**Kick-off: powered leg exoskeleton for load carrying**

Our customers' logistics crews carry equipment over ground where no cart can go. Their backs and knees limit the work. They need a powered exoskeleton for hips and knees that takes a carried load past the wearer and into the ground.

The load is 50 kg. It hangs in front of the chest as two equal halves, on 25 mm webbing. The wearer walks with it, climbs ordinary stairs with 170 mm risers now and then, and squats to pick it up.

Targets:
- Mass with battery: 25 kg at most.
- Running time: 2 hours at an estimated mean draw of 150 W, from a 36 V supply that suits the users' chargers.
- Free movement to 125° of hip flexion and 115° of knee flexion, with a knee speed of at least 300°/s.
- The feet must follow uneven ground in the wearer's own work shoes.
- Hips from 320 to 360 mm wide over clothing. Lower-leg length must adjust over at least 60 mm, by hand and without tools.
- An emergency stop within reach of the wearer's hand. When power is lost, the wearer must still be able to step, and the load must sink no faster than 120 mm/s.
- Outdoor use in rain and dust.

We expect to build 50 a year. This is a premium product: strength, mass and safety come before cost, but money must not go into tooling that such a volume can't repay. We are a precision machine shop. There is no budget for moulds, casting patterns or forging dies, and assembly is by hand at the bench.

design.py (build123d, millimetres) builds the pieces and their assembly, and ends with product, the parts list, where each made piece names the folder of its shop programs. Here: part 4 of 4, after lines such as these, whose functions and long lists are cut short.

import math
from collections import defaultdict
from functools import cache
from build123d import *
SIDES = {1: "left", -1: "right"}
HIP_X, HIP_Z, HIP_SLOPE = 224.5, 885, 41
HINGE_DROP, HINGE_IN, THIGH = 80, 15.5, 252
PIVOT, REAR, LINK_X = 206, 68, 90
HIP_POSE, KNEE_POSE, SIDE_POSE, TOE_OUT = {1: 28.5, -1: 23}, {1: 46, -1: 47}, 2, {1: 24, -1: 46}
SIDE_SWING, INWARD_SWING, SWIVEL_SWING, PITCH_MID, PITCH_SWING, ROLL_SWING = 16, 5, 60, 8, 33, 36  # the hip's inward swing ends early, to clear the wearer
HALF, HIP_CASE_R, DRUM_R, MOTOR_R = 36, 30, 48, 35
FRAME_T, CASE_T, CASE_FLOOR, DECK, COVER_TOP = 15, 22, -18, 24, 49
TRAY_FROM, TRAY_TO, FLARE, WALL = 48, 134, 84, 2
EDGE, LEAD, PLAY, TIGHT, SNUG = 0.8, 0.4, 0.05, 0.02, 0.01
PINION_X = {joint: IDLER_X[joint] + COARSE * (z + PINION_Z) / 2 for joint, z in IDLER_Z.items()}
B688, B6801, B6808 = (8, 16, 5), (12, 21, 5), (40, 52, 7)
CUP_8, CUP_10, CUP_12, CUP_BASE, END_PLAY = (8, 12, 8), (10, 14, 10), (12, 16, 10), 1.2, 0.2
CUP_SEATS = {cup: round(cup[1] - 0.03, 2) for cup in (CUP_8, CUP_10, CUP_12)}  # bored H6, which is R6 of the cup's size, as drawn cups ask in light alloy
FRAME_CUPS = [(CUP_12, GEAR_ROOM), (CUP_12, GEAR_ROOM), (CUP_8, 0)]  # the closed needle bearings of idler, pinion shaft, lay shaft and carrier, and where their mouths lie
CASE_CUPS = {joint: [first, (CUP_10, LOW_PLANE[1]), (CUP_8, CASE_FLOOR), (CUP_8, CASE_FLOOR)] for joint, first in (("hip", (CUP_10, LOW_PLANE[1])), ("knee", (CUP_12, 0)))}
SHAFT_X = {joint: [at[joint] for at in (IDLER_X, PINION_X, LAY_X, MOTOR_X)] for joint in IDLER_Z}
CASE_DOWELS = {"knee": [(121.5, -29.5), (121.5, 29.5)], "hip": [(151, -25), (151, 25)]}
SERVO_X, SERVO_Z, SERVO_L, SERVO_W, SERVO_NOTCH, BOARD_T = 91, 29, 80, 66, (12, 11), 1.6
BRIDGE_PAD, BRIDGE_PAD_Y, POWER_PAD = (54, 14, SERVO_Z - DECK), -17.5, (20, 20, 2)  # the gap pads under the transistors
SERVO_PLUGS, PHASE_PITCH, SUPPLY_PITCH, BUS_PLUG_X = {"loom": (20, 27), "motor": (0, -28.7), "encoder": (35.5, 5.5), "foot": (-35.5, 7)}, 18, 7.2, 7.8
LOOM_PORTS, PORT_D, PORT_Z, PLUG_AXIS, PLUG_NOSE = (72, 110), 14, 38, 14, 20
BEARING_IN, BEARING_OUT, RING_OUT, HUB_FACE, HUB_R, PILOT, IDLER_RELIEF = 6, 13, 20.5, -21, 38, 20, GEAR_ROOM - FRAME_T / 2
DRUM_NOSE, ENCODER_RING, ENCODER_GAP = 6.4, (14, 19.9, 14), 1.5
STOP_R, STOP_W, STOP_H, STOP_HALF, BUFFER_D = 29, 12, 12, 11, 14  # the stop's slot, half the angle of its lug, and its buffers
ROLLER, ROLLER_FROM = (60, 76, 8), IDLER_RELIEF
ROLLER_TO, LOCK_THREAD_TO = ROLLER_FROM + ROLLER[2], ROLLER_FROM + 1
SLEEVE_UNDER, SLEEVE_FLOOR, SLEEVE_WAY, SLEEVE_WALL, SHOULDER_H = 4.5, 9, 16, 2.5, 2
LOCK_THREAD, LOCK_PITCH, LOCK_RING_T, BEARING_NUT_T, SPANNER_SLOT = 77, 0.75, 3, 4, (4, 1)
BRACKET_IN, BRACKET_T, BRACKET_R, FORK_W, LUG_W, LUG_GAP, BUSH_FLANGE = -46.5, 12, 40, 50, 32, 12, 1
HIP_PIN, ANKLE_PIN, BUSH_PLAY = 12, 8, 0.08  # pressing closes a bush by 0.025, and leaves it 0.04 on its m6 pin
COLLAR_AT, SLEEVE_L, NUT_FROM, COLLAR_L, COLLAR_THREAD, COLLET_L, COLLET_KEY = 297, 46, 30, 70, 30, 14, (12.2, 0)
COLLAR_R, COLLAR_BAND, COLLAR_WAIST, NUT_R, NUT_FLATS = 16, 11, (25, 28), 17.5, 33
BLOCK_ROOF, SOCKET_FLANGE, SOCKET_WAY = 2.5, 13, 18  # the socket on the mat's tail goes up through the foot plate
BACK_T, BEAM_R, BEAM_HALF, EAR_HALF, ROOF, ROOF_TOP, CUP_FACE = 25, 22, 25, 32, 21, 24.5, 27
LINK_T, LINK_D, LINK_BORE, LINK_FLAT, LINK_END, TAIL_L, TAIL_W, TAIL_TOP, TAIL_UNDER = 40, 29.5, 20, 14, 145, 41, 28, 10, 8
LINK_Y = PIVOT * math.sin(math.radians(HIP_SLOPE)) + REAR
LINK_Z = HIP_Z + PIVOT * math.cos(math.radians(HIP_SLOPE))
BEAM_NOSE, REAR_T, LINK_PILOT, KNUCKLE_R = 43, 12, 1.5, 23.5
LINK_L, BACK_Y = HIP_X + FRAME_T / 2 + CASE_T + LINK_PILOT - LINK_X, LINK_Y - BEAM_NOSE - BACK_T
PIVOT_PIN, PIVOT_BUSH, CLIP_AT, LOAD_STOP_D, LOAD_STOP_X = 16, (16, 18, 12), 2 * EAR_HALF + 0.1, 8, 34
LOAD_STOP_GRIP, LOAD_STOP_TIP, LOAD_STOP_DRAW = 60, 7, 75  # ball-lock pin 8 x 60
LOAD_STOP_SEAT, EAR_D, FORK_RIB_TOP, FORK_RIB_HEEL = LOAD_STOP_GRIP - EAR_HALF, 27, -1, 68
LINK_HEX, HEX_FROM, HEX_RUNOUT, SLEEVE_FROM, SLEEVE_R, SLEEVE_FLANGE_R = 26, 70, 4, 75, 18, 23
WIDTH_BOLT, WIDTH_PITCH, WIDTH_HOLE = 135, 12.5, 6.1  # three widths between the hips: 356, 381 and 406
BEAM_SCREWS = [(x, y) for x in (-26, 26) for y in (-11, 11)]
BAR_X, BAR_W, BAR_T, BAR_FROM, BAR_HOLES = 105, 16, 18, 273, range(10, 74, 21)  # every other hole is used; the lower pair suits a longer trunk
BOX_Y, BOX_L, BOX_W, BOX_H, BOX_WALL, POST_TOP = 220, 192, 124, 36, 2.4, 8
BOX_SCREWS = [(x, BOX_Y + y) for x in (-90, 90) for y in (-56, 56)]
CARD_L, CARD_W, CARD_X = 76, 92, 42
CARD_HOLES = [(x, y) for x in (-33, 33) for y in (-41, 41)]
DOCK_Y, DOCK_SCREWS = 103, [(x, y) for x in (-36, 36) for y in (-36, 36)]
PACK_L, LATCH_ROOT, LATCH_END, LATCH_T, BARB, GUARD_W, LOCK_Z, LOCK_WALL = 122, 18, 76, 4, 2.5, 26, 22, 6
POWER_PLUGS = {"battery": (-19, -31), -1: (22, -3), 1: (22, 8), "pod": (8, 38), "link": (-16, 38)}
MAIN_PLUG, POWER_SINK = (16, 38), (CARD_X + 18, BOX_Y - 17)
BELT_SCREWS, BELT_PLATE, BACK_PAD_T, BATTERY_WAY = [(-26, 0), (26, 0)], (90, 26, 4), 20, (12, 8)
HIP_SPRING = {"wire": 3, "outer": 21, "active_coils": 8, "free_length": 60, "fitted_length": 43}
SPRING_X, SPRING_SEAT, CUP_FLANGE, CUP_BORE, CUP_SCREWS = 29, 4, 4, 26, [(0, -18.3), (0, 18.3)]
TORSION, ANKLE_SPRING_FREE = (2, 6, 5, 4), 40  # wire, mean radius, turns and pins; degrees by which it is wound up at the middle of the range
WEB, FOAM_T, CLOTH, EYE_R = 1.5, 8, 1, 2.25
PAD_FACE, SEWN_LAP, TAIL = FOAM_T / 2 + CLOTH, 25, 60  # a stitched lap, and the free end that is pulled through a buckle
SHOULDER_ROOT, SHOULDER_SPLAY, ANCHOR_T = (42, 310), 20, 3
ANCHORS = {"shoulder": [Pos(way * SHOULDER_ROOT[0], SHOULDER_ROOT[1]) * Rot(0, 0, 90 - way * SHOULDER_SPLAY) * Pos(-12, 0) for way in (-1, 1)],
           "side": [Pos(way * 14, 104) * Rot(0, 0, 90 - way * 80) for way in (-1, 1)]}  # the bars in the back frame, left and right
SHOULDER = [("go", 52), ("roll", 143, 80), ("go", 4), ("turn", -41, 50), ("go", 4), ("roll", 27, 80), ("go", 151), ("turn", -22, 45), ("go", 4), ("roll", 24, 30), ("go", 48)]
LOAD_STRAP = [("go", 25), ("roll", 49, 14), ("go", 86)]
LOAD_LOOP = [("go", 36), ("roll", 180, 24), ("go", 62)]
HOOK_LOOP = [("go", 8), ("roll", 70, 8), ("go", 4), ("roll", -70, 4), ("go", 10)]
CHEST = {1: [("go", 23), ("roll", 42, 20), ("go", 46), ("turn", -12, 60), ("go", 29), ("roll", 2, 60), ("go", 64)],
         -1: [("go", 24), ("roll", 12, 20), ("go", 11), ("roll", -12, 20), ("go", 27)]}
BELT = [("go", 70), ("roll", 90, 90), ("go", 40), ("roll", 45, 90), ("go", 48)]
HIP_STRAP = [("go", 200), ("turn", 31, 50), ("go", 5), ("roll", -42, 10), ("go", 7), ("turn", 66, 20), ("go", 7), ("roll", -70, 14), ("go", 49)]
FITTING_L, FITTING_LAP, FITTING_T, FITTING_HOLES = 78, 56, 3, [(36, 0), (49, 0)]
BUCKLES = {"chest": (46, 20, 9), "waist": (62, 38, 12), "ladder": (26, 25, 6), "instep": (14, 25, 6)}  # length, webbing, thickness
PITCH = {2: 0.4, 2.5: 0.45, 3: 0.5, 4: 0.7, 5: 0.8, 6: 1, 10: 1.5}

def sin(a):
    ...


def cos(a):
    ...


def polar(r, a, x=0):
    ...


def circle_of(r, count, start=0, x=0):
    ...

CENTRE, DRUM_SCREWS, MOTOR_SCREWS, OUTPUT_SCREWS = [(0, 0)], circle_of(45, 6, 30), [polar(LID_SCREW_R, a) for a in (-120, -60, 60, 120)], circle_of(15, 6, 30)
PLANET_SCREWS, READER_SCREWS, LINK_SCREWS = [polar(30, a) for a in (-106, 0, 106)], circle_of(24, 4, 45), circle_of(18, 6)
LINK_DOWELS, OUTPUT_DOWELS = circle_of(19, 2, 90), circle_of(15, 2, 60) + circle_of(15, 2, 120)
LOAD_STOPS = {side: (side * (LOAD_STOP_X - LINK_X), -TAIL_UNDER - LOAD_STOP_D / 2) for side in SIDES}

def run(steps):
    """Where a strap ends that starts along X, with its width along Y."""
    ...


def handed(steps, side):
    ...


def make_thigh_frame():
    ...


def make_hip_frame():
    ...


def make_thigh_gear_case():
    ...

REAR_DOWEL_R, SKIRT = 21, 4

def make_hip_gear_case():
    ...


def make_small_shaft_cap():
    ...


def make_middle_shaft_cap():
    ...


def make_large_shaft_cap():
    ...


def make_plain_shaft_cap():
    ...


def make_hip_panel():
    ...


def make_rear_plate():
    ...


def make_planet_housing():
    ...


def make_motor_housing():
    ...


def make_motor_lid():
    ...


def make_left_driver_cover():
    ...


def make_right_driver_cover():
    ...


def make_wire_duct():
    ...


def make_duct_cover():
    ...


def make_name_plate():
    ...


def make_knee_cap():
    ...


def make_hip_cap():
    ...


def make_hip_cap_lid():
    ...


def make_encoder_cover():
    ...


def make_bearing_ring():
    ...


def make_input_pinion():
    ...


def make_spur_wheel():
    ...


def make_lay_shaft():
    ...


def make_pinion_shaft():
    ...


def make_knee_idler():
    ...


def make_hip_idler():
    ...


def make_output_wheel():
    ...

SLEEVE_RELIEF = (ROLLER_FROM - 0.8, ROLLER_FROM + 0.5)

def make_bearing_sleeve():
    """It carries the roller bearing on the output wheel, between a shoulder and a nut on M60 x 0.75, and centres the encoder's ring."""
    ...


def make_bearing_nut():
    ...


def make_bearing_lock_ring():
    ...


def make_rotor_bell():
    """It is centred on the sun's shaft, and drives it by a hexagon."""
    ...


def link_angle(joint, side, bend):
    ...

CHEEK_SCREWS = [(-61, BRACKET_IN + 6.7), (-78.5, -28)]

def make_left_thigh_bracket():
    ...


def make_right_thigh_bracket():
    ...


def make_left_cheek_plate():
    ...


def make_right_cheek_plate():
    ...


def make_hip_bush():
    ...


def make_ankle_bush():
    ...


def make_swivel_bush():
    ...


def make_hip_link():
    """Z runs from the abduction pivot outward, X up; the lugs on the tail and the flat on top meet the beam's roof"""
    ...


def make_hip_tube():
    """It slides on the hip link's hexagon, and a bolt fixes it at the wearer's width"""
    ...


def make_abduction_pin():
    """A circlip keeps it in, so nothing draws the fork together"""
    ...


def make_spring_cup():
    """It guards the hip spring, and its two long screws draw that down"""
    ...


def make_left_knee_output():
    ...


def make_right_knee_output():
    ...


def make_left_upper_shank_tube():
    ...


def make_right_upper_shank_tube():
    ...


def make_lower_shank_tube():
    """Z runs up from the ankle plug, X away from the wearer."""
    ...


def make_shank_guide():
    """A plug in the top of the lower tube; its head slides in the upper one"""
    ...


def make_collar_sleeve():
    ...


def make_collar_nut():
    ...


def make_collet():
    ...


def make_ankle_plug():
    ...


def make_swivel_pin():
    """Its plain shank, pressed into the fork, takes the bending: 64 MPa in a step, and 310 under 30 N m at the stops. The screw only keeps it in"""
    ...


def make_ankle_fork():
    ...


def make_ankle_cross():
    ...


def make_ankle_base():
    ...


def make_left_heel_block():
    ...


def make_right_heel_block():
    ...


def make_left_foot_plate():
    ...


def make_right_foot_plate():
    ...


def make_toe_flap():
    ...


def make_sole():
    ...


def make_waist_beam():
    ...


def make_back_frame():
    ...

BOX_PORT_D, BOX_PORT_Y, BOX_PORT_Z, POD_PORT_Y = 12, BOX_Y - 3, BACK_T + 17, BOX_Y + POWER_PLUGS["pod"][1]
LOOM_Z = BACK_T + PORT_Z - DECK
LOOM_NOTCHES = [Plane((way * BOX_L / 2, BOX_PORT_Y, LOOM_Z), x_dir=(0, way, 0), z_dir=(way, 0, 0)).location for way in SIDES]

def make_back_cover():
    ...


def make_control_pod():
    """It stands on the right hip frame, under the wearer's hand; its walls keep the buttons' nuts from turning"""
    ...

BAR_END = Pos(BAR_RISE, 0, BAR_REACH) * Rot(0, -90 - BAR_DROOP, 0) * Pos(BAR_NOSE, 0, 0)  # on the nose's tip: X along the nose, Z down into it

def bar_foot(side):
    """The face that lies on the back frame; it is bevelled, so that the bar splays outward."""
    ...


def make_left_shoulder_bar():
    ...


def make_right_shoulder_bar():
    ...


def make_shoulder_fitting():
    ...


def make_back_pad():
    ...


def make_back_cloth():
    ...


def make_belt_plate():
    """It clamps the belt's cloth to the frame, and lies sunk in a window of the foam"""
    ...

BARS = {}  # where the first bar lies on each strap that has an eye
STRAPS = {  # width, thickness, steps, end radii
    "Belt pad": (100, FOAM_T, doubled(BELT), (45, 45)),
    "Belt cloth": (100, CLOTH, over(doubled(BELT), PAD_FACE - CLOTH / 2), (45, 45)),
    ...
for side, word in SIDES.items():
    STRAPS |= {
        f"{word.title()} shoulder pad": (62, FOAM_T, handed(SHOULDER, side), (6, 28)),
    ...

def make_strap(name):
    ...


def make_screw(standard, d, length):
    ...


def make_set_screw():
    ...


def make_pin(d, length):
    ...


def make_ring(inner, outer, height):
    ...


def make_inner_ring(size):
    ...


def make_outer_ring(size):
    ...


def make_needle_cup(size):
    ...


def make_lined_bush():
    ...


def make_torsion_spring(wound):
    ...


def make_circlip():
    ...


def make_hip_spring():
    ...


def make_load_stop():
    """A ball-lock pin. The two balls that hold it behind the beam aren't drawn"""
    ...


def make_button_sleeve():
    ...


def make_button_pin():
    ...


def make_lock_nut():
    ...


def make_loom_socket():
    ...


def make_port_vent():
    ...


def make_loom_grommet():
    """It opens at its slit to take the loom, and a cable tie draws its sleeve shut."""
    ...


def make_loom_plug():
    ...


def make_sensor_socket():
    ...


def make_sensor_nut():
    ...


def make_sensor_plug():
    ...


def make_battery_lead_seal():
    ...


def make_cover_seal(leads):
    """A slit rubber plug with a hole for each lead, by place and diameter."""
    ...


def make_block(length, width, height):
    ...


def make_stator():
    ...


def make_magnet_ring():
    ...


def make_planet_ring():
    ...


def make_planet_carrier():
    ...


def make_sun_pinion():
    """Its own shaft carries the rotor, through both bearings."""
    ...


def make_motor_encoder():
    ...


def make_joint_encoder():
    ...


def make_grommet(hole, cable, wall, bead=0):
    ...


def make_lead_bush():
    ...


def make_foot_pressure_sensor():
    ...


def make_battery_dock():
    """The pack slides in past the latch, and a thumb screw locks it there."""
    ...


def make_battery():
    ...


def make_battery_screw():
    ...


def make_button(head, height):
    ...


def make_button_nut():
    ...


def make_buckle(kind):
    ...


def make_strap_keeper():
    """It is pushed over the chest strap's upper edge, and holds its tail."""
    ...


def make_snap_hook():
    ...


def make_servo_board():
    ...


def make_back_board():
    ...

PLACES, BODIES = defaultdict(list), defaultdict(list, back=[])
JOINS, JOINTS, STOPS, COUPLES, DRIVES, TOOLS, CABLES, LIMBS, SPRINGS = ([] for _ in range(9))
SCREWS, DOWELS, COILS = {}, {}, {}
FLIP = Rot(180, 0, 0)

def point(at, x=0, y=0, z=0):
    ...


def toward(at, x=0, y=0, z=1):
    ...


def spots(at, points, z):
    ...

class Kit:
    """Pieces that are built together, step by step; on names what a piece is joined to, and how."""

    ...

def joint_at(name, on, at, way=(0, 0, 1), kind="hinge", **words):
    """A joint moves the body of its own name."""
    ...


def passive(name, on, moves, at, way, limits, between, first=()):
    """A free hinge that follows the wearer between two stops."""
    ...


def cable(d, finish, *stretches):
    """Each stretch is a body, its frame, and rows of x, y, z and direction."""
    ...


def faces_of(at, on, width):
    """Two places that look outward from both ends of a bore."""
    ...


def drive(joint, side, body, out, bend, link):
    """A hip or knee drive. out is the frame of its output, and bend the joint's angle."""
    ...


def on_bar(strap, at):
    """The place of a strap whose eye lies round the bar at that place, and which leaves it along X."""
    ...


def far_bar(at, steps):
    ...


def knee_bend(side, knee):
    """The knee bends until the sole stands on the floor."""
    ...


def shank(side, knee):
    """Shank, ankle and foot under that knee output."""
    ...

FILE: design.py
def leg(side, beam):
    word = SIDES[side]
    hip_body, bracket_body, thigh_body = (f"{word} {part}" for part in ("hip unit", "thigh bracket", "thigh"))
    hip = Plane((side * HIP_X, 0, HIP_Z), x_dir=(0, sin(HIP_SLOPE), cos(HIP_SLOPE)), z_dir=(side, 0, 0)).location
    bracket_at = hip * Rot(0, 0, link_angle("hip", side, HIP_POSE[side]))
    hinge = bracket_at * Pos(-HINGE_DROP, 0, -HINGE_IN)
    knee = hinge * Rot(0, SIDE_POSE, 0) * Pos(-THIGH, 0, (CASE_T + FRAME_T) / 2)
    bend = knee_bend(side, knee)
    link_at = Plane((side * LINK_X, LINK_Y, LINK_Z), x_dir=(0, 0, 1), z_dir=(side, 0, 0)).location
    rear_at = Plane(point(link_at, z=LINK_L - LINK_PILOT), x_dir=(0, 1, 0), z_dir=(side, 0, 0)).location * Pos(-REAR, 0, 0)

    fork = Kit(bracket_body, bracket_body)
    bracket = fork.put(f"{word.title()} thigh bracket", bracket_at)
    fork.hub_fittings("hip", side, bracket_at, bracket)
    kit, hip_at, case = drive("hip", side, hip_body, hip, HIP_POSE[side], fork)
    kit.dowels(6, 16, spots(hip_at * FLIP, circle_of(REAR_DOWEL_R, 2, 90, PIVOT), CASE_T - 8.8), case)
    plate = kit.put("Rear plate", rear_at)
    kit.screws("ISO7380", 10, 20, spots(rear_at, CENTRE, 6))
    kit.dowels(5, 14, [p * FLIP for p in spots(link_at, LINK_DOWELS, LINK_L + 7)], plate, hard=True)
    kit.put("Hip tube", link_at, toward(link_at * FLIP))
    kit.screws("ISO4762", 5, 14, spots(link_at, LINK_SCREWS, LINK_L - LINK_PILOT + 6))

    shank_kit, foot_lead = shank(side, knee * Rot(0, 0, link_angle("knee", side, bend)))
    thigh, thigh_at, lug = drive("knee", side, thigh_body, knee, bend, shank_kit)
    thigh.bushes("Hip bush", faces_of(hinge, Plane.XZ, LUG_W), lug)
    kit.take(thigh, toward(hinge, -1, 0, 0))
    kit.body = bracket_body
    kit.dowels(HIP_PIN, 45, [hinge * Plane.XZ.offset(-22.5).location], bracket, hard=True)
    for way, hand in ((1, "Right"), (-1, "Left")):
        face = bracket_at * Plane.XZ.offset(way * (FORK_W / 2 - 1)).location
        kit.put(f"{hand} cheek plate", face * Pos(0, 0, -1), toward(face, 0, 0, way))
        kit.screws("ISO10642", 2, 6, [p * Rot(90 - 90 * way, 0, 0) for p in spots(face, CHEEK_SCREWS, way)])
    passive(f"{word} thigh side hinge", bracket_body, thigh_body, hinge, (0, 1, 0), (-SIDE_SWING - SIDE_POSE, SIDE_SWING - SIDE_POSE), [lug, bracket])

    pivot = BEAM * Pos(-side * LINK_X, 0, 0)
    for face in faces_of(pivot, Plane.XY, -LINK_T - 2 * BUSH_FLANGE - 0.2):
        TRUNK.put("Pivot bush", face, on=beam, travel=14)
        TRUNK.steps[-1] = {"put": TRUNK.steps[-1]["put"], "path": [[14 * v for v in toward(face)], [0, 0, -60]]}
    link = TRUNK.put("Hip link", link_at, body=hip_body)
    TRUNK.put("Abduction pin", pivot * Pos(0, 0, EAR_HALF), body=hip_body)
    TRUNK.put("Circlip", pivot * Pos(0, 0, EAR_HALF - CLIP_AT - 0.05) * FLIP, body=hip_body, travel=20)
    seat = pivot * Pos(side * SPRING_X, SPRING_SEAT, 0) * Rot(-90, 0, 0)
    SPRINGS.append({"copy": TRUNK.put("Hip spring", seat), "from": [hip_body, point(seat)], "to": ["back", point(seat, z=HIP_SPRING["fitted_length"])]})
    cup_at = seat * Pos(0, 0, CUP_FACE - SPRING_SEAT)
    TRUNK.put("Spring cup", cup_at)
    TRUNK.screws("ISO4762", 4, 25, spots(cup_at, CUP_SCREWS, CUP_FLANGE))
    TRUNK.take(kit, [side, 0, 0], 200)
    TRUNK.body = hip_body
    bolt = link_at * Pos(0, 0, WIDTH_BOLT) * Rot(0, 90, 0)
    TRUNK.screws("ISO4762", 6, 45, [bolt * Pos(0, 0, SLEEVE_R)], "with lock nut")
    TRUNK.put("Lock nut", bolt * FLIP * Pos(0, 0, SLEEVE_R), travel=25)
    TRUNK.body = "back"
    # The leg stands outside this pivot, so a load splays it: the load stop takes that, 73 N m on one leg. Without a load it may be drawn, which frees the outward swing.
    pin_at, pin_body = BEAM * Pos(*LOAD_STOPS[side], LOAD_STOP_SEAT), f"{word} load stop"
    TRUNK.put("Load stop", pin_at, body=pin_body)
    joint_at(pin_body, "back", pin_at, kind="slide", range=[0, LOAD_STOP_DRAW], comes_out=True)
    passive(f"{word} hip abduction", "back", hip_body, pivot, (0, 0, -side), (-INWARD_SWING, SIDE_SWING), [link, beam], {pin_body: LOAD_STOP_DRAW})

    out, plug, beside = -side, card_plug(1, POWER_PLUGS[side]), HALF + PLUG_AXIS
    inside = [(plug[0], plug[1], 29, 0, 0, 1), (plug[0] - 24, plug[1], 53, -1, 0, 0)] if side > 0 else [(plug[0], plug[1], 16, 0, 0, 1)]
    cable(7, "black rubber", ("back", BACK, (*plug, 0, 0, 1), *inside, (out * (BOX_L / 2 - 9), BOX_PORT_Y, LOOM_Z, out, 0, 0), (out * (BOX_L / 2 + 2), BOX_PORT_Y, LOOM_Z, out, 0, 0),
                              (out * 121, BOX_PORT_Y - 16, LOOM_Z - 17, 0, -1, -1), (out * 116, 145, 10, 0, -1, 0), (out * 112, 60, 12, 0, -1, 0.1)),
          (hip_body, hip_at, (178, side * 66, 72, -1, -side * 0.2, -1.4), (LOOM_PORTS[1] + PLUG_NOSE, side * beside, PORT_Z, -1, 0, 0)))
    cable(7, "black rubber", (hip_body, hip_at, (LOOM_PORTS[0], side * beside, PORT_Z - PLUG_NOSE, 0, 0, -1),
                              (100, side * beside, -8, 1, 0, 0), (130, side * 74, -8, 0, side, 0), (100, side * 98, 0, -1, 0, 0.2)),  # slack for the whole of the hip's range
          (bracket_body, bracket_at, (-30, -side * 70, -20, -1, side * 0.3, 0)),
          (thigh_body, thigh_at, (215, -side * 52, -6, -1, 0, 0.3), (LOOM_PORTS[1] + PLUG_NOSE, -side * beside, PORT_Z, -1, 0, 0)))
    x, y = SERVO_X - side * SERVO_PLUGS["foot"][0], -side * SERVO_PLUGS["foot"][1]
    loop = [(x - 16, y, 44, -1, 0, 0)] if side > 0 else [(x + 6, y + 8, 45, 1, 1, 0), (x + 22, 23, 45, 1, 0, 0), (x + 33, 12, 45, 0, -1, 0), (x + 22, 1.3, 44, -1, 0, -0.2)]
    cable(3, "black rubber", (thigh_body, thigh_at, (x, y, SERVO_Z + BOARD_T, 0, 0, 1), *loop, (53, 1.3, 37, -1, 0, 0), (10, 1.3, 37, -1, 0, 0), (0, 0, 26, 0, 0, -1)), *foot_lead)


def card_plug(way, at):
    return way * CARD_X + at[0], BOX_Y + at[1], POST_TOP + BOARD_T


def back_box(frame):
    TRUNK.put("Thermal pad", BACK * Pos(*POWER_SINK, POST_TOP - POWER_PAD[2]), on=frame, how="glue")
    TRUNK.put("Battery lead grommet", BACK * Pos(0, BOX_Y - BOX_W / 2 + 0.5, BACK_T - BATTERY_WAY[1] / 2), on=frame, how="glue")
    for way, board in ((1, "Power board"), (-1, "Main board")):
        at = BACK * Pos(way * CARD_X, BOX_Y, POST_TOP)
        TRUNK.put(board, at)
        TRUNK.screws("ISO4762", 3, 8, spots(at, CARD_HOLES, BOARD_T))
    for notch in LOOM_NOTCHES:
        TRUNK.put("Loom grommet", BACK * notch, toward(BACK), frame, "glue")  # bedded in the liquid gasket that seals the cover
    hood = Kit("back cover", "back")
    cover = hood.put("Back cover", BACK)
    hood.put("Vent plug", BACK * Pos(0, BOX_Y - BOX_W / 2, BOX_PORT_Z) * Rot(90, 0, 0), on=cover, how="snap", travel=40)
    hood.put("Pod grommet", BACK * Pos(BOX_L / 2, POD_PORT_Y, BOX_PORT_Z) * Rot(0, 90, 0), on=cover, how="glue", travel=40)
    TRUNK.take(hood, toward(BACK))
    TRUNK.screws("ISO4762", 3, 25, spots(BACK, BOX_SCREWS, BACK_T + 20), "nylon patch")
    cable(3, "grey plastic", ("back", BACK, (*card_plug(1, POWER_PLUGS["link"]), 0, 0, 1), (0, BOX_Y + MAIN_PLUG[1], 32, -1, 0, 0), (*card_plug(-1, MAIN_PLUG), 0, 0, -1)))
    dock_at, (x, y, z) = BACK * Pos(0, DOCK_Y, BACK_T), card_plug(1, POWER_PLUGS["battery"])
    dock = TRUNK.put("Battery dock", dock_at)
    TRUNK.screws("ISO4762", 4, 16, spots(dock_at, DOCK_SCREWS, 8), "nylon patch")
    TRUNK.put("Battery", dock_at, toward(dock_at, 1, 0, 0), dock, "snap")
    TRUNK.put("Battery thumb screw", dock_at * Pos(-PACK_L / 2 - LOCK_WALL, 0, LOCK_Z) * Rot(0, -90, 0), travel=30)
    for colour, apart in (("red", 1), ("black", -1)):
        cable(3.6, f"{colour} plastic", ("back", BACK, (2.5 * apart, DOCK_Y + 33, BACK_T - 4, 0, 1, 0), (2.5 * apart, BOX_Y - BOX_W / 2 + 4, BACK_T - 4, 0, 1, 0),
                                        (3 * apart, y + 4, 28, 0, 1, 0.5), (2 * apart - 3, y + 24, 38, 0, 1, 0.3), (x / 2 + 3 * apart - 1.5, y + 38, 42 - 2 * apart, 1, 0, 0),
                                        (x + 3.6 * apart, y + 22, 42, 0, -1, 0), (x + 3.6 * apart, y, z + 12, 0, 0, -1), (x + 3.6 * apart, y, z, 0, 0, -1)))


BACK = Plane((0, BACK_Y, LINK_Z), x_dir=(-1, 0, 0), z_dir=(0, 1, 0)).location
BEAM = BACK * Pos(0, 0, BACK_T + BEAM_NOSE)
FRONT = BACK * Rot(0, 180, 0)
BELT_AT = FRONT * Pos(0, 0, PAD_FACE)
CHEST_BUCKLE = Plane((-57, -109.5, 1252), x_dir=polar(1, -22), z_dir=polar(1, 68)).location * Rot(-8, 0, 0)
WAIST_BUCKLE = Plane((-39, -139, 996), x_dir=polar(1, -16), z_dir=polar(1, 74)).location
SHOULDER_AT = {side: Plane((side * SHOULDER_ROOT[0], BACK_Y - BACK_PAD_T - CLOTH - PAD_FACE, LINK_Z + SHOULDER_ROOT[1]), x_dir=(side * sin(SHOULDER_SPLAY), 0, cos(SHOULDER_SPLAY)), z_dir=(0, -1, 0)).location for side in SIDES}
HIP_STRAP_AT = {side: Plane((side * 214.3, -57, 848), x_dir=(0, 0, 1), z_dir=(0, -1, 0)).location for side in SIDES}
PAD_BUCKLE = Pos(-10, 0, -PAD_FACE - BUCKLES["ladder"][2] / 2)


def buckle_bar(at, kind, side=1):
    return at * Rot(0, 0, 90 - 90 * side) * Pos(BUCKLES[kind][0] / 2, 0, 0)


def harness(frame):
    def strap(piece, at, bars=(), cloth=None):
        """Its eyes lie round the bars, stitched or with a tail to pull, and its end is sewn to the cloth."""
        name = TRUNK.put(piece, on_bar(piece, at) if piece in BARS else at, "threaded", cloth, "sew")  # the harness is sewn up on the bench, and bent into place
        JOINS.extend([name, bar, "tie"] for bar in bars)
        return name

    forward, belt_at, outside = [0, -1, 0], BELT_AT * run(BELT[::-1]).inverse(), Pos(0, 0, CLOTH / 2 - PAD_FACE)
    pad = TRUNK.put("Back pad", BACK, forward, frame, "glue", travel=40)
    back = TRUNK.put("Back cloth", BACK, forward, pad, "glue", travel=40)
    belt = TRUNK.put("Belt cloth", belt_at * outside, forward, travel=350)
    TRUNK.put("Belt pad", belt_at, [0, 0, -1], belt, "glue", travel=105)
    TRUNK.put("Belt plate", FRONT * Pos(0, 0, CLOTH), travel=40)
    TRUNK.screws("ISO10642", 6, 20, spots(FRONT, BELT_SCREWS, CLOTH + BELT_PLATE[2]))
    chest, waist = TRUNK.put("Chest buckle", CHEST_BUCKLE, forward), TRUNK.put("Waist buckle", WAIST_BUCKLE, forward)
    for side, word in ((side, word.title()) for side, word in SIDES.items()):
        foot_at = FRONT * Pos(side * BAR_X, BAR_FROM) * Rot(0, 0, 90)
        bar_at = foot_at * bar_foot(side).location.inverse()
        TRUNK.put(f"{word} shoulder bar", bar_at, forward)
        TRUNK.screws("ISO4762", 6, 40, spots(foot_at * FLIP, [(x, 0) for x in BAR_HOLES[1::2]], BACK_T))
        fitting_at = bar_at * BAR_END * Pos(-FITTING_LAP, 0, -FITTING_T / 2)
        fitting = TRUNK.put("Shoulder fitting", fitting_at, toward(fitting_at * FLIP))
        TRUNK.screws("ISO7380", 5, 10, spots(fitting_at * FLIP, FITTING_HOLES, FITTING_T / 2))
        tip = fitting_at * Pos(FITTING_L - 5, 0, 0)
        TOOLS.append({"on": fitting, "at": point(tip), "payload_kg": 25})
        steps = handed(SHOULDER, side)
        cloth = strap(f"{word} shoulder cloth", SHOULDER_AT[side] * outside, cloth=back)
        TRUNK.put(f"{word} shoulder pad", SHOULDER_AT[side], "threaded", cloth, "glue")
        strap("Hook loop", SHOULDER_AT[side] * run(steps[:-5]) * Pos(24, 0, -PAD_FACE - WEB / 2 - run(HOOK_LOOP).position.Z) * Rot(0, 0, 90) * run(HOOK_LOOP[::-1]).inverse(), cloth=cloth)
        ladder_at = SHOULDER_AT[side] * run(steps) * PAD_BUCKLE
        ladder = TRUNK.put("Ladder buckle", ladder_at, toward(ladder_at * FLIP))
        strap("Buckle tab", buckle_bar(ladder_at, "ladder", -1) * FLIP, [ladder], cloth)
        lower = strap(f"{word} side strap", buckle_bar(ladder_at, "ladder"), [ladder])
        for bars, end in ((ANCHORS["shoulder"], cloth), (ANCHORS["side"], lower)):
            strap("Anchor strap", BACK * bars[side < 0] * Pos(0, 0, ANCHOR_T / 2), [frame], end)
        chest_bar = buckle_bar(CHEST_BUCKLE, "chest", side)
        across = strap(f"{word} chest strap", chest_bar, [chest], cloth)
        if side > 0:
            keeper_at = far_bar(chest_bar, CHEST[side][:3]) * Pos(-9, 0, WEB / 2 + PLAY - EYE_R)
            TRUNK.put("Strap keeper", keeper_at, toward(keeper_at, 0, -1, 0), across, "clamp", travel=25)
        strap(f"{word} waist strap", buckle_bar(WAIST_BUCKLE, "waist", side), [waist], belt)
        hanging = strap(f"{word} hip strap", HIP_STRAP_AT[side], cloth=belt)
        root = Pos(HIP_STRAP[0][1], 0, -EYE_R)
        LIMBS.append({"name": f"{word.lower()} hip strap", "of": hanging, "box": [[point(BARS[f"{word} hip strap"] * root)[0], -20, -5], [30, 20, 8]], "at": point(HIP_STRAP_AT[side] * root),
                      "axis": [-1, 0, 0], "range": [0, 100]})
        ladder_at = buckle_bar(far_bar(tip, LOAD_STRAP), "ladder")
        ladder = TRUNK.put("Ladder buckle", ladder_at, forward)
        strap("Load strap", tip, [fitting, ladder])
        hook = TRUNK.put("Snap hook", far_bar(buckle_bar(ladder_at, "ladder"), LOAD_LOOP), [side, 0, 0])
        strap("Load loop", buckle_bar(ladder_at, "ladder"), [ladder, hook])


TRUNK = Kit("exoskeleton", "back")
back_frame = TRUNK.put("Back frame", BACK)
waist_beam = TRUNK.put("Waist beam", BEAM)
TRUNK.screws("ISO4762", 6, 20, spots(BEAM, BEAM_SCREWS, 8 - BEAM_NOSE))
for side in SIDES:
    leg(side, waist_beam)
back_box(back_frame)
harness(back_frame)

if __name__ == "__main__":
    copies = lambda piece, name: [place * piece for place in PLACES[name]]
    assembly = Compound(children=[
        *copies(make_back_frame(), "Back frame"),  # Back frame
        *copies(make_waist_beam(), "Waist beam"),  # Waist beam
        *copies(make_screw("ISO4762", 6, 20), "Screw ISO4762 M6x20, thread lock"),  # Screw ISO4762 M6x20, thread lock
        *copies(make_left_thigh_bracket(), "Left thigh bracket"),  # Left thigh bracket
        *copies(make_right_thigh_bracket(), "Right thigh bracket"),  # Right thigh bracket
        *copies(make_pin(5 + SNUG, 20), "Dowel 5x20, hardened"),  # Dowel 5x20, hardened
        *copies(make_hip_frame(), "Hip frame"),  # Hip frame
        *copies(make_pin(5, 12), "Dowel 5x12"),  # Dowel 5x12
        *copies(make_needle_cup(CUP_8), "Needle cup 8x12x8"),  # Needle cup 8x12x8
        *copies(make_needle_cup(CUP_10), "Needle cup 10x14x10"),  # Needle cup 10x14x10
        *copies(make_needle_cup(CUP_12), "Needle cup 12x16x10"),  # Needle cup 12x16x10
        *copies(make_inner_ring(B6801), "Bearing 6801 inner ring"),  # Bearing 6801 inner ring
        *copies(make_outer_ring(B6801), "Bearing 6801 outer ring"),  # Bearing 6801 outer ring
        *copies(make_pin(3, 12), "Dowel 3x12"),  # Dowel 3x12
        *copies(make_planet_carrier(), "Planet carrier"),  # Planet carrier

        *copies(make_planet_ring(), "Planet ring"),  # Planet ring
        *copies(make_input_pinion(), "Input pinion"),  # Input pinion
        *copies(make_hip_idler(), "Hip idler"),  # Hip idler
        *copies(make_output_wheel(), "Output wheel"),  # Output wheel
        *copies(make_bearing_ring(), "Bearing ring"),  # Bearing ring
        *copies(make_pin(3 + SNUG, 12), "Dowel 3x12, hardened"),  # Dowel 3x12, hardened
        *copies(make_pin(BUFFER_D - PLAY, STOP_H), "Stop buffer"),  # Stop buffer
        *copies(make_hip_cap(), "Hip cap"),  # Hip cap
        *copies(make_inner_ring(B6808), "Bearing 6808 inner ring"),  # Bearing 6808 inner ring
        *copies(make_outer_ring(B6808), "Bearing 6808 outer ring"),  # Bearing 6808 outer ring
        *copies(make_inner_ring(ROLLER), "Crossed roller bearing inner ring"),  # Crossed roller bearing inner ring
        *copies(make_outer_ring(ROLLER), "Crossed roller bearing outer ring"),  # Crossed roller bearing outer ring
        *copies(make_bearing_sleeve(), "Bearing sleeve"),  # Bearing sleeve
        *copies(make_bearing_nut(), "Bearing nut"),  # Bearing nut
        *copies(make_bearing_lock_ring(), "Bearing lock ring"),  # Bearing lock ring
        *copies(make_screw("ISO4762", 2.5, 20), "Screw ISO4762 M2.5x20, thread lock"),  # Screw ISO4762 M2.5x20, thread lock
        *copies(make_pinion_shaft(), "Pinion shaft"),  # Pinion shaft
        *copies(make_spur_wheel(), "Spur wheel"),  # Spur wheel
        *copies(make_lay_shaft(), "Lay shaft"),  # Lay shaft
        *copies(make_hip_gear_case(), "Hip gear case"),  # Hip gear case
        *copies(make_screw("ISO4762", 4, 16), "Screw ISO4762 M4x16, thread lock"),  # Screw ISO4762 M4x16, thread lock
        *copies(make_large_shaft_cap(), "Large shaft cap"),  # Large shaft cap
        *copies(make_plain_shaft_cap(), "Plain shaft cap"),  # Plain shaft cap
        *copies(make_screw("ISO4762", 2, 8), "Screw ISO4762 M2x8, thread lock"),  # Screw ISO4762 M2x8, thread lock
        *copies(make_motor_housing(), "Motor housing"),  # Motor housing
        *copies(make_inner_ring(B688), "Bearing 688 inner ring"),  # Bearing 688 inner ring
        *copies(make_outer_ring(B688), "Bearing 688 outer ring"),  # Bearing 688 outer ring
        *copies(make_stator(), "Motor stator"),  # Motor stator
        *copies(make_rotor_bell(), "Rotor bell"),  # Rotor bell
        *copies(make_magnet_ring(), "Motor rotor"),  # Motor rotor
        *copies(make_pin(6, 2.5), "Encoder magnet"),  # Encoder magnet
        *copies(make_sun_pinion(), "Sun pinion"),  # Sun pinion
        *copies(make_motor_lid(), "Motor lid"),  # Motor lid
        *copies(make_motor_encoder(), "Motor encoder"),  # Motor encoder
        *copies(make_screw("ISO4762", 2.5, 30), "Screw ISO4762 M2.5x30, thread lock"),  # Screw ISO4762 M2.5x30, thread lock
        *copies(make_screw("ISO4762", 2.5, 8), "Screw ISO4762 M2.5x8, thread lock"),  # Screw ISO4762 M2.5x8, thread lock
        *copies(make_screw("ISO4762", 5, 30), "Screw ISO4762 M5x30, thread lock"),  # Screw ISO4762 M5x30, thread lock
        *copies(make_ring(*ENCODER_RING), "Encoder ring"),  # Encoder ring
        *copies(make_joint_encoder(), "Joint encoder"),  # Joint encoder
        *copies(make_screw("ISO4762", 2, 6), "Screw ISO4762 M2x6, thread lock"),  # Screw ISO4762 M2x6, thread lock
        *copies(make_hip_cap_lid(), "Hip cap lid"),  # Hip cap lid
        *copies(make_screw("ISO10642", 2, 6), "Screw ISO10642 M2x6, thread lock"),  # Screw ISO10642 M2x6, thread lock
        *copies(make_screw("ISO10642", 2, 8), "Screw ISO10642 M2x8, thread lock"),  # Screw ISO10642 M2x8, thread lock
        *copies(make_hip_panel(), "Hip panel"),  # Hip panel
        *copies(make_screw("ISO10642", 3, 10), "Screw ISO10642 M3x10, thread lock"),  # Screw ISO10642 M3x10, thread lock
        *copies(make_block(*BRIDGE_PAD), "Bridge thermal pad"),  # Bridge thermal pad
        *copies(make_block(*POWER_PAD), "Thermal pad"),  # Thermal pad
        *copies(make_servo_board(), "Servo board"),  # Servo board
        *copies(make_screw("ISO4762", 3, 8), "Screw ISO4762 M3x8, thread lock"),  # Screw ISO4762 M3x8, thread lock
        *copies(make_right_driver_cover(), "Right driver cover"),  # Right driver cover
        *copies(make_grommet(7.9, 6.5, WALL), "Lead grommet"),  # Lead grommet
        *copies(make_screw("ISO4762", 3, 25), "Screw ISO4762 M3x25, thread lock"),  # Screw ISO4762 M3x25, thread lock
        *copies(make_cover_seal([]), "Blind grommet"),  # Blind grommet
        *copies(make_cover_seal([(-1.8, 2), (1.3, 3)]), "Twin grommet"),  # Twin grommet
        *copies(make_cover_seal([(0, 4)]), "Pod grommet"),  # Pod grommet
        *copies(make_battery_lead_seal(), "Battery lead grommet"),  # Battery lead grommet
        *copies(make_loom_grommet(), "Loom grommet"),  # Loom grommet
        *copies(make_loom_socket(), "Loom socket"),  # Loom socket
        *copies(make_loom_plug(), "Loom plug"),  # Loom plug
        *copies(make_port_vent(), "Port vent"),  # Port vent
        *copies(make_name_plate(), "Name plate"),  # Name plate
        *copies(make_pin(6, 16), "Dowel 6x16"),  # Dowel 6x16
        *copies(make_rear_plate(), "Rear plate"),  # Rear plate
        *copies(make_screw("ISO7380", 10, 20), "Screw ISO7380 M10x20, thread lock"),  # Screw ISO7380 M10x20, thread lock
        *copies(make_pin(5 + SNUG, 14), "Dowel 5x14, hardened"),  # Dowel 5x14, hardened
        *copies(make_hip_tube(), "Hip tube"),  # Hip tube
        *copies(make_hip_link(), "Hip link"),  # Hip link
        *copies(make_screw("ISO4762", 6, 45), "Screw ISO4762 M6x45, with lock nut"),  # Screw ISO4762 M6x45, with lock nut
        *copies(make_screw("ISO4762", 5, 14), "Screw ISO4762 M5x14, thread lock"),  # Screw ISO4762 M5x14, thread lock
        *copies(make_hip_bush(), "Hip bush"),  # Hip bush
        *copies(make_ankle_fork(), "Ankle fork"),  # Ankle fork
        *copies(make_ankle_plug(), "Ankle plug"),  # Ankle plug
        *copies(make_ankle_bush(), "Ankle bush"),  # Ankle bush
        *copies(make_swivel_bush(), "Swivel bush"),  # Swivel bush
        *copies(make_swivel_pin(), "Swivel pin"),  # Swivel pin
        *copies(make_screw("ISO10642", 4, 10), "Screw ISO10642 M4x10, thread lock"),  # Screw ISO10642 M4x10, thread lock
        *copies(make_collar_sleeve(), "Collar sleeve"),  # Collar sleeve
        *copies(make_pin(2.5, 10), "Dowel 2.5x10"),  # Dowel 2.5x10
        *copies(make_lower_shank_tube(), "Lower shank tube"),  # Lower shank tube
        *copies(make_pin(3 + SNUG, 20), "Dowel 3x20, hardened"),  # Dowel 3x20, hardened
        *copies(make_collet(), "Collet"),  # Collet
        *copies(make_collar_nut(), "Collar nut"),  # Collar nut
        *copies(make_shank_guide(), "Shank guide"),  # Shank guide
        *copies(make_button_sleeve(), "Length button sleeve"),  # Length button sleeve
        *copies(make_button_pin(), "Length button"),  # Length button
        *copies(make_left_upper_shank_tube(), "Left upper shank tube"),  # Left upper shank tube
        *copies(make_right_upper_shank_tube(), "Right upper shank tube"),  # Right upper shank tube
        *copies(make_pin(3 + SNUG, 6), "Dowel 3x6, hardened"),  # Dowel 3x6, hardened
        *copies(make_left_knee_output(), "Left knee output"),  # Left knee output
        *copies(make_right_knee_output(), "Right knee output"),  # Right knee output
        *copies(make_screw("ISO7380", 4, 8), "Screw ISO7380 M4x8, thread lock"),  # Screw ISO7380 M4x8, thread lock
        *copies(make_lead_bush(), "Lead bush"),  # Lead bush
        *copies(make_left_foot_plate(), "Left foot plate"),  # Left foot plate
        *copies(make_ankle_base(), "Ankle base"),  # Ankle base
        *copies(make_screw("ISO7380", 5, 12), "Screw ISO7380 M5x12, thread lock"),  # Screw ISO7380 M5x12, thread lock
        *copies(make_ankle_cross(), "Ankle cross"),  # Ankle cross
        *copies(make_pin(4 + SNUG, 35), "Dowel 4x35, hardened"),  # Dowel 4x35, hardened
        *copies(make_pin(8, 50), "Dowel 8x50"),  # Dowel 8x50
        *copies(make_pin(4, 30), "Dowel 4x30"),  # Dowel 4x30
        *copies(make_torsion_spring(COILS["Left ankle spring"]), "Left ankle spring"),  # Left ankle spring
        *copies(make_left_heel_block(), "Left heel block"),  # Left heel block
        *copies(make_buckle("ladder"), "Ladder buckle"),  # Ladder buckle
        *copies(make_strap("Toe strap"), "Toe strap"),  # Toe strap
        *copies(make_buckle("instep"), "Instep buckle"),  # Instep buckle
        *copies(make_toe_flap(), "Toe flap"),  # Toe flap
        *copies(make_sensor_socket(), "Sensor socket"),  # Sensor socket
        *copies(make_sensor_nut(), "Sensor nut"),  # Sensor nut
        *copies(make_sensor_plug(), "Sensor plug"),  # Sensor plug
        *copies(make_strap("Left instep strap"), "Left instep strap"),  # Left instep strap
        *copies(make_strap("Right instep strap"), "Right instep strap"),  # Right instep strap
        *copies(make_strap("Instep pad"), "Instep pad"),  # Instep pad
        *copies(make_foot_pressure_sensor(), "Foot pressure sensor"),  # Foot pressure sensor
        *copies(make_sole(), "Sole"),  # Sole
        *copies(make_pin(8, 30), "Dowel 8x30"),  # Dowel 8x30
        *copies(make_set_screw(), "Set screw, thread lock"),  # Set screw, thread lock
        *copies(make_thigh_frame(), "Thigh frame"),  # Thigh frame
        *copies(make_planet_housing(), "Planet housing"),  # Planet housing
        *copies(make_knee_idler(), "Knee idler"),  # Knee idler
        *copies(make_knee_cap(), "Knee cap"),  # Knee cap
        *copies(make_thigh_gear_case(), "Thigh gear case"),  # Thigh gear case
        *copies(make_small_shaft_cap(), "Small shaft cap"),  # Small shaft cap
        *copies(make_middle_shaft_cap(), "Middle shaft cap"),  # Middle shaft cap
        *copies(make_encoder_cover(), "Encoder cover"),  # Encoder cover
        *copies(make_wire_duct(), "Wire duct"),  # Wire duct
        *copies(make_duct_cover(), "Duct cover"),  # Duct cover
        *copies(make_screw("ISO10642", 3, 35), "Screw ISO10642 M3x35, thread lock"),  # Screw ISO10642 M3x35, thread lock
        *copies(make_left_driver_cover(), "Left driver cover"),  # Left driver cover
        *copies(make_grommet(BOX_PORT_D, 2, BOX_WALL, 0.7), "Vent plug"),  # Vent plug
        *copies(make_pin(12 + SNUG, 45), "Dowel 12x45, hardened"),  # Dowel 12x45, hardened
        *copies(make_right_cheek_plate(), "Right cheek plate"),  # Right cheek plate
        *copies(make_left_cheek_plate(), "Left cheek plate"),  # Left cheek plate
        *copies(make_lined_bush(), "Pivot bush"),  # Pivot bush
        *copies(make_circlip(), "Circlip"),  # Circlip
        *copies(make_hip_spring(), "Hip spring"),  # Hip spring
        *copies(make_spring_cup(), "Spring cup"),  # Spring cup
        *copies(make_screw("ISO4762", 4, 25), "Screw ISO4762 M4x25, thread lock"),  # Screw ISO4762 M4x25, thread lock
        *copies(make_abduction_pin(), "Abduction pin"),  # Abduction pin
        *copies(make_lock_nut(), "Lock nut"),  # Lock nut
        *copies(make_load_stop(), "Load stop"),  # Load stop
        *copies(make_right_foot_plate(), "Right foot plate"),  # Right foot plate
        *copies(make_torsion_spring(COILS["Right ankle spring"]), "Right ankle spring"),  # Right ankle spring
        *copies(make_right_heel_block(), "Right heel block"),  # Right heel block
        *copies(make_back_board(), "Power board"),  # Power board
        *copies(make_back_board(), "Main board"),  # Main board
        *copies(make_back_cover(), "Back cover"),  # Back cover
        *copies(make_control_pod(), "Control pod"),  # Control pod
        *copies(make_button(30, 20), "Emergency stop button"),  # Emergency stop button
        *copies(make_button_nut(), "Button nut"),  # Button nut
        *copies(make_button(16, 6), "Power and assist button"),  # Power and assist button
        *copies(make_screw("ISO4762", 3, 25), "Screw ISO4762 M3x25, nylon patch"),  # Screw ISO4762 M3x25, nylon patch
        *copies(make_battery_dock(), "Battery dock"),  # Battery dock
        *copies(make_screw("ISO4762", 4, 16), "Screw ISO4762 M4x16, nylon patch"),  # Screw ISO4762 M4x16, nylon patch
        *copies(make_battery(), "Battery"),  # Battery
        *copies(make_battery_screw(), "Battery thumb screw"),  # Battery thumb screw
        *copies(make_back_pad(), "Back pad"),  # Back pad
        *copies(make_back_cloth(), "Back cloth"),  # Back cloth
        *copies(make_strap("Belt cloth"), "Belt cloth"),  # Belt cloth
        *copies(make_strap("Belt pad"), "Belt pad"),  # Belt pad
        *copies(make_belt_plate(), "Belt plate"),  # Belt plate
        *copies(make_buckle("chest"), "Chest buckle"),  # Chest buckle
        *copies(make_buckle("waist"), "Waist buckle"),  # Waist buckle
        *copies(make_left_shoulder_bar(), "Left shoulder bar"),  # Left shoulder bar
        *copies(make_screw("ISO10642", 6, 20), "Screw ISO10642 M6x20, thread lock"),  # Screw ISO10642 M6x20, thread lock
        *copies(make_screw("ISO4762", 6, 40), "Screw ISO4762 M6x40, thread lock"),  # Screw ISO4762 M6x40, thread lock
        *copies(make_shoulder_fitting(), "Shoulder fitting"),  # Shoulder fitting
        *copies(make_screw("ISO7380", 5, 10), "Screw ISO7380 M5x10, thread lock"),  # Screw ISO7380 M5x10, thread lock
        *copies(make_strap("Left shoulder cloth"), "Left shoulder cloth"),  # Left shoulder cloth
        *copies(make_strap("Left shoulder pad"), "Left shoulder pad"),  # Left shoulder pad
        *copies(make_strap("Hook loop"), "Hook loop"),  # Hook loop
        *copies(make_strap("Buckle tab"), "Buckle tab"),  # Buckle tab
        *copies(make_strap("Left side strap"), "Left side strap"),  # Left side strap
        *copies(make_strap("Left chest strap"), "Left chest strap"),  # Left chest strap
        *copies(make_strap("Anchor strap"), "Anchor strap"),  # Anchor strap
        *copies(make_strap("Left waist strap"), "Left waist strap"),  # Left waist strap
        *copies(make_strap("Left hip strap"), "Left hip strap"),  # Left hip strap
        *copies(make_strap("Load strap"), "Load strap"),  # Load strap
        *copies(make_snap_hook(), "Snap hook"),  # Snap hook
        *copies(make_strap_keeper(), "Strap keeper"),  # Strap keeper
        *copies(make_strap("Load loop"), "Load loop"),  # Load loop
        *copies(make_right_shoulder_bar(), "Right shoulder bar"),  # Right shoulder bar
        *copies(make_strap("Right shoulder cloth"), "Right shoulder cloth"),  # Right shoulder cloth
        *copies(make_strap("Right shoulder pad"), "Right shoulder pad"),  # Right shoulder pad
        *copies(make_strap("Right side strap"), "Right side strap"),  # Right side strap
        *copies(make_strap("Right chest strap"), "Right chest strap"),  # Right chest strap
        *copies(make_strap("Right waist strap"), "Right waist strap"),  # Right waist strap
        *copies(make_strap("Right hip strap"), "Right hip strap"),  # Right hip strap
    ])

    SILVER, BLACK, WEBBING = "aluminium", "#1b1b1d anodised", "#222224 plastic"
    AL7075, AL6061, AL5052, GEAR_STEEL = "aluminium 7075-T6", "aluminium 6061-T6", "aluminium 5052-H32", "case-hardening steel 16MnCr5"
    made = [
        (AL7075, SILVER, ["Thigh frame", "Hip frame", "Left thigh bracket", "Right thigh bracket", "Left knee output", "Right knee output", "Knee cap", "Bearing ring",
                          "Ankle plug", "Ankle fork", "Ankle cross", "Ankle base"]),
        (AL7075, BLACK, ["Thigh gear case", "Planet housing", "Hip cap", "Rear plate", "Hip link", "Hip tube", "Waist beam", "Back frame", "Left shoulder bar", "Right shoulder bar",
                         "Left upper shank tube", "Right upper shank tube", "Left foot plate", "Right foot plate"]),
        (AL7075, SILVER, ["Hip gear case", "Rotor bell", "Bearing sleeve", "Bearing nut", "Bearing lock ring"]),
        (AL6061, SILVER, ["Small shaft cap", "Middle shaft cap", "Large shaft cap", "Plain shaft cap", "Motor housing", "Motor lid", "Left driver cover", "Right driver cover", "Wire duct", "Duct cover",
                          "Encoder cover", "Collar sleeve", "Collar nut"]),
        (AL6061, BLACK, ["Hip panel", "Hip cap lid", "Spring cup", "Lower shank tube", "Left heel block", "Right heel block"]),
        (AL5052, BLACK, ["Belt plate"]),
        (AL5052, "#3c3c40 anodised", ["Name plate", "Left cheek plate", "Right cheek plate"]),
        (GEAR_STEEL, "steel", ["Input pinion", "Spur wheel", "Lay shaft", "Pinion shaft", "Knee idler", "Hip idler", "Output wheel"]),
        ("stainless steel 420", "stainless steel", ["Abduction pin", "Swivel pin"]),
        ("spring steel", "zinc steel", ["Hip spring"]),
        ("stainless steel 304", "stainless steel", ["Shoulder fitting"]),
        ("phosphor bronze", "bronze", ["Hip bush", "Ankle bush", "Swivel bush"]),
        ("acetal (POM)", "white plastic", ["Collet"]),
        ("PA6", "white plastic", ["Shank guide"]),
        ("ASA", "black plastic", ["Back cover", "Control pod"]),
        ("rubber NR", "#34342f plastic", ["Sole", "Toe flap"]),
        ("FR4", "green plastic", ["Servo board", "Power board", "Main board"]),
        ("foam", "#1c46c8 plastic", ["Instep pad"]),
        ("foam", "#151517 plastic", ["Back pad", "Belt pad", "Left shoulder pad", "Right shoulder pad"]),
        ("fabric", WEBBING, [name for name in ("Back cloth", *STRAPS) if not name.endswith("pad")])]
    pieces = {name: {"folder": name.lower().replace(" ", "_"), "material": material, "finish": finish} for material, finish, names in made for name in names}
    thread = lambda male, d, pitch, z0, z1: [{"male": male, "d": d, "pitch": pitch, "from": [0, 0, z0], "to": [0, 0, z1]}]
    pieces["Collar sleeve"]["threads"] = thread(True, COLLAR_THREAD, 1, SLEEVE_L, COLLAR_WAIST[1])
    pieces["Collar nut"]["threads"] = thread(False, COLLAR_THREAD, 1, NUT_FROM, SLEEVE_L + 3)
    pieces["Bearing sleeve"]["threads"] = thread(True, ROLLER[0], LOCK_PITCH, SLEEVE_UNDER, SLEEVE_RELIEF[0])
    pieces["Bearing nut"]["threads"] = thread(False, ROLLER[0], LOCK_PITCH, 0, BEARING_NUT_T)
    pieces["Bearing lock ring"]["threads"] = thread(True, LOCK_THREAD, LOCK_PITCH, 0, LOCK_RING_T)
    for cap in ("Hip cap", "Knee cap"):
        pieces[cap]["threads"] = thread(False, LOCK_THREAD, LOCK_PITCH, DRUM_NOSE, LOCK_THREAD_TO)
    bought = lambda name, material, finish, grams: {"bought": name, "material": material, "finish": finish, "grams": grams}
    MOTOR = "frameless outer-rotor brushless motor 58 x 15, 36 V, 1.05 N m rated, 2.25 N m peak, 6200 rpm, with thermistor"
    CROSSED = "crossed roller bearing 60 x 76 x 8, slim, full complement, sealed, C 7.6 kN, C0 11.7 kN"
    PLUNGER = "press-in spring plunger, sleeve 8, round-nosed pin 5, 8 N"
    PLANETARY, PACK = "planetary reducer kit 10:1, 50 mm, 11 N m rated, 25 N m peak", "lithium-ion battery 36 V 10 Ah with protection board, thermistor, fuse and latching dock"
    pieces |= {name: {"bought": f"{standard} M{d}x{length}"} for name, (standard, d, length) in SCREWS.items()}
    pieces |= {name: bought(f"dowel pin ISO 8734 {d} m6 x {length}, hardened and ground", "bearing steel 100Cr6", "steel", round(0.00617 * d * d * length, 1)) if hard else {"bought": f"ISO2338 {d}x{length}"}
               for name, (d, length, hard) in DOWELS.items()}
    pieces |= {f"Bearing {number} {ring} ring": {"bought": f"BEARING {number}"} for number in ("688", "6801") for ring in ("inner", "outer")}
    pieces |= {
        "Bearing 6808 inner ring": bought("ball bearing 6808-2RS 40 x 52 x 7", "steel", "steel", 13),
        "Bearing 6808 outer ring": bought("ball bearing 6808-2RS 40 x 52 x 7", "steel", "steel", 20),
        "Crossed roller bearing inner ring": bought(CROSSED, "steel", "steel", 33),
        "Crossed roller bearing outer ring": bought(CROSSED, "steel", "steel", 61),
        **{f"Needle cup {d}x{outside}x{length}": bought(f"drawn-cup needle roller bearing {d} x {outside} x {length}, full complement, closed end, C0 {load} kN", "steel", "steel", grams)
           for (d, outside, length), load, grams in ((CUP_8, 6, 3.3), (CUP_10, 10, 5), (CUP_12, 12, 5.9))},
        "Pivot bush": bought("flanged plain bearing 16 x 18 x 12, steel-backed, PTFE-lined", "steel", "bronze", 6),
        "Circlip": bought("circlip DIN 471 for a 16 mm shaft", "spring steel", "blackened steel", 0.7) | {"flexible": True},
        "Length button": bought(PLUNGER, "stainless steel", "stainless steel", 2),
        "Length button sleeve": bought(PLUNGER, "stainless steel", "stainless steel", 3),
        **dict.fromkeys(("Left ankle spring", "Right ankle spring"), bought(f"torsion spring, wire 2, mean diameter 12, 5.2 turns, 0.014 N m a degree, free {ANKLE_SPRING_FREE} degrees more open", "music wire", "steel", 6)),  # one part, drawn as each ankle winds it
        "Load stop": bought("ball-lock pin 8 x 60 with button handle, stainless 17-4PH", "stainless steel", "stainless steel", 42),
        "Set screw, thread lock": {"bought": "ISO4026 M3x4"},
        "Lock nut": {"bought": "ISO7040 M6"},
        "Motor stator": bought(MOTOR, "steel", "copper", 175),
        "Motor rotor": bought(MOTOR, "steel", "blackened steel", 60),
        "Planet ring": bought(PLANETARY, "steel", "blackened steel", 70),
        "Planet carrier": bought(PLANETARY, "steel", "steel", 80),
        "Sun pinion": bought(PLANETARY, "steel", "steel", 8.5),
        "Encoder magnet": {"bought": "MAGNET 6x2.5"},
        "Motor encoder": bought("magnetic encoder module, 14 bit, SPI, 3.3 V", "FR4", "green plastic", 2),
        "Joint encoder": bought("off-axis absolute magnetic encoder, read board, SPI, 3.3 V", "FR4", "green plastic", 5),
        "Encoder ring": bought("encoder magnet ring 20 x 14 on its hub", "steel", "blackened steel", 14),
        "Stop buffer": bought("urethane buffer 14 x 12, 95 Shore A", "TPU", "#d8a020 plastic", 2.1),
        "Bridge thermal pad": bought("thermal gap pad 54 x 14 x 5, 3 W/mK", "silicone", "#8fa8c0 plastic", 9.5),
        "Thermal pad": bought("thermal gap pad 20 x 20 x 2", "silicone", "#8fa8c0 plastic", 2),
        "Loom grommet": bought("slit strain-relief grommet for a 7 mm cable in a 14 mm notch, with cable tie", "rubber", "black rubber", 1.8),
        "Blind grommet": bought("blind grommet for a 10 mm hole", "rubber", "black rubber", 0.4),
        "Twin grommet": bought("slit sealing grommet for leads of 2 and 3 mm in a 10 mm hole", "rubber", "black rubber", 0.4),
        "Pod grommet": bought("slit strain-relief grommet for a 4 mm cable in a 10 mm hole", "rubber", "black rubber", 0.4),
        "Battery lead grommet": bought("slit sealing insert for two leads of 3.6 mm", "rubber", "black rubber", 0.5),
        "Loom socket": bought("sealed, keyed bulkhead socket M16 with tails, 2 x 30 A and 6 signal contacts", "PA6", "black plastic", 8) | {"threads": thread(True, 16, 1, 8, 2)},
        "Loom plug": bought("sealed, keyed angle plug M16, 2 x 30 A and 6 signal contacts", "PA6", "black plastic", 11) | {"threads": thread(False, 16, 1, 2.5, 8)},
        "Port vent": bought("blanking collar with vent membrane", "PA6", "black plastic", 2),
        "Sensor socket": bought("sealed rear-mounting panel connector M8, 5 contacts, on the mat's tail", "brass", "chrome", 6) | {"threads": thread(True, 8, 1, 9, 3) + thread(True, 10, 0.75, 3, -BLOCK_ROOF)},
        "Sensor nut": bought("panel nut M10 x 0.75", "brass", "chrome", 2) | {"threads": thread(False, 10, 0.75, 0, 2.5)},
        "Sensor plug": bought("moulded cable plug M8, 5 contacts, short", "PA6", "black plastic", 3) | {"threads": thread(False, 8, 1, 3.5, 9)},
        "Vent plug": bought("membrane vent plug for a 12 mm hole", "rubber", "black rubber", 0.5),
        "Lead bush": bought("press-in cable bush, nickel-plated brass, with strain relief", "brass", "chrome", 6),
        "Foot pressure sensor": bought("sole pressure sensor mat, heel and ball cells, 3.3 V, and a contact that opens under load", "foam", "#34342f plastic", 50),
        "Battery": bought(PACK, "ABS", "black plastic", 1650) | {"threads": [{"male": False, "d": 4, "pitch": PITCH[4], "from": [-PACK_L / 2, 0, LOCK_Z], "to": [12 - PACK_L / 2, 0, LOCK_Z]}]},
        "Battery dock": bought(PACK, "ABS", "black plastic", 100),
        "Battery thumb screw": bought("knurled thumb screw DIN 464 M4 x 16, with nylon patch", "stainless steel", "stainless steel", 9) | {"threads": thread(True, 4, PITCH[4], 0, -16)},
        "Emergency stop button": bought("emergency stop button 16 mm, latching, two normally closed contacts, 24 V 3 A", "PC", "red plastic", 18) | {"threads": thread(True, 16, 1, 0, -22)},
        "Power and assist button": bought("push button 16 mm, two poles, 48 V 1 A", "PC", "#2a8a3c plastic", 10) | {"threads": thread(True, 16, 1, 0, -22)},
        "Button nut": bought("panel nut M16 x 1", "PA6", "black plastic", 0.4) | {"threads": thread(False, 16, 1, 0, 3)},
        "Lead grommet": bought("cable grommet 6.5 mm for an 8 mm hole", "rubber", "black rubber", 0.2),
        "Chest buckle": bought("side-release buckle for 20 mm webbing", "acetal (POM)", "#f06a1e plastic", 7),
        "Waist buckle": bought("push-button buckle for 38 mm webbing", "acetal (POM)", "black plastic", 22),
        "Ladder buckle": bought("ladder-lock buckle for 25 mm webbing", "aluminium", BLACK, 9),
        "Instep buckle": bought("short ladder-lock buckle for 25 mm webbing", "aluminium", BLACK, 5),
        "Strap keeper": bought("keeper clip for 20 mm webbing", "acetal (POM)", "black plastic", 1),
        "Snap hook": bought("snap hook for 25 mm webbing, 2 kN", "steel", "stainless steel", 20)}
    dowel_holes = {  # places, height, and the zone that they lie in
        "Thigh frame": [(CASE_DOWELS["knee"], 3, 0.02)],
        "Thigh gear case": [(CASE_DOWELS["knee"], -3, 0.02)],
        "Hip frame": [(CASE_DOWELS["hip"], 3, 0.02)],
        "Hip gear case": [(CASE_DOWELS["hip"], -3, 0.02), (circle_of(REAR_DOWEL_R, 2, 90, PIVOT), 4 - CASE_T, 0.03)],
        "Rear plate": [(circle_of(REAR_DOWEL_R, 2, HIP_SLOPE) + circle_of(REAR_DOWEL_R, 2, -HIP_SLOPE) + [(REAR + y, x) for x, y in LINK_DOWELS], 4, 0.02)],
        "Hip tube": [(LINK_DOWELS, LINK_L - 4, 0.02)],
        "Output wheel": [(OUTPUT_DOWELS, 4 - BEARING_OUT, 0.012)],  # four dowels share the torque, so their places are held closer
        **{f"{word.title()} {link}": [(OUTPUT_DOWELS, -4 - BEARING_OUT, 0.012)] for word in SIDES.values() for link in ("thigh bracket", "knee output")}}
    datums = {"Hip gear case": {"datums": [[PINION_X["hip"], HIP_CASE_R, 0], *[[x, y, -3] for x, y in CASE_DOWELS["hip"]]]}}  # its joint face and dowel holes, which are cut with the cups' seats
    cup_seats = {f"{unit} {piece}": [{"at": [x, 0, mouth + way * cup[2] / 2], "d": CUP_SEATS[cup], "size": "H6", "position": zone} for x, (cup, mouth) in zip(SHAFT_X[joint], cups)]
                 for unit, joint in (("Thigh", "knee"), ("Hip", "hip")) for piece, cups, way, zone in (("frame", FRAME_CUPS, 1, 0.02), ("gear case", CASE_CUPS[joint], -1, 0.025))}

    product = {
        "name": "Powered hip and knee exoskeleton for load carrying",
        "yearly": 50,
        "pieces": pieces,
        "bodies": BODIES,
        "joins": JOINS,
        "joints": JOINTS,
        "stops": STOPS,
        "couples": COUPLES,
        "springs": SPRINGS,
        "drives": DRIVES,
        "tools": TOOLS,
        "tolerances": {piece: {"general": "ISO 2768-mK", "features": [{"at": [x, y, z], "size": "H7", "position": zone} for points, z, zone in rows for x, y in points] + cup_seats.get(piece, [])}
                       | datums.get(piece, {}) for piece, rows in dowel_holes.items()},
        "carries": [{"on": [tool["on"]], "newtons": 10 * tool["payload_kg"]} for tool in TOOLS],
        "balances": True,  # the wearer balances it
        "limbs": LIMBS,
        "bends": [["Left hip strap-1", "Left thigh bracket-1"], ["Right hip strap-1", "Right thigh bracket-1"]],
        # Rails. Motor rail: 36 V, 30 A, from the battery by the dock lead through the power board's fuse and switch. The main board reads its current and shares it among the drives:
        # none gives peak torque at full speed, and a knee that lifts the full load up a stair takes 13 A.
        # Logic rail: 12 V, 0.5 A, from the power board's converter, which the power button wakes and the main board holds on; each board makes its own 3.3 V, 0.5 A.
        # On each side one loom (2 x 2.5 mm2 on 30 A contacts for 36 V; 12 V, return, a CAN pair and the run line) goes from the back box to the hip's socket, and a second, with the stance line too, on to the knee's.
        # Each motor: three phase wires of 2 mm2, 17 A r.m.s. rated and 36 at peak, with ring lugs on the 50 A terminals of its servo board.
        # Each motor encoder (with the winding's thermistor) and each joint encoder: a lead of six cores (supply, clock, data, select, heat, return) to an SPI plug of that board.
        # Each foot pressure sensor: a plug on the heel block, the white loop, and the lead through shank and hollow knee to the sole plug of the knee's board (supply, heel, ball, stance, return).
        # The pod's six cores go to the power board. The stop button drops a relay, which cuts both the motor rail and every bridge's gate supply; only a press of the other button starts them again.
        # There are no friction brakes, so that the wearer can always walk on. Without gate supply the hip and the knee of a leg that stands short their motors, and the load sinks at about 45 mm/s on two legs;
        # a store on each board keeps the short on without a battery, and the turning motor fills it again. The sole's contact frees a leg that is lifted.
        "cables": CABLES,
        "order": TRUNK.steps,
        "show": [{"move": {"left hip": 25, "left hip strap": 32, "left knee": 30, "right hip": -12, "right knee": -8, "left ankle pitch": -10}, "seconds": 0.8},
                 {"move": {"left hip": 15, "left hip strap": 18, "left knee": -10, "right hip": -22, "right knee": -5, "right ankle pitch": -15}, "seconds": 0.7},
                 {"move": {"left hip": -12, "left hip strap": 0, "left knee": -8, "right hip": 30, "right hip strap": 38, "right knee": 35, "left ankle pitch": -4, "right ankle pitch": -8}, "seconds": 0.8},
                 {"move": {"left hip": 0, "left knee": 0, "right hip": 0, "right hip strap": 0, "right knee": 0, "left ankle pitch": 0, "right ankle pitch": 0}, "seconds": 0.7},
                 {"move": {"left hip": 66, "left hip strap": 75, "left knee": 68, "left thigh side hinge": 6}, "seconds": 1.2},
                 {"move": {"left hip": 10, "left hip strap": 25, "left knee": 20, "left thigh side hinge": 0, "left hip abduction": -5}, "seconds": 1},
                 {"move": {"left hip": 0, "left hip strap": 0, "left knee": 0, "left hip abduction": 0}, "seconds": 0.8}],
        "spec": {"grams": 18000, "volts": 36, "watts": 150, "run_hours": 2}}  # mass and mean draw are estimates
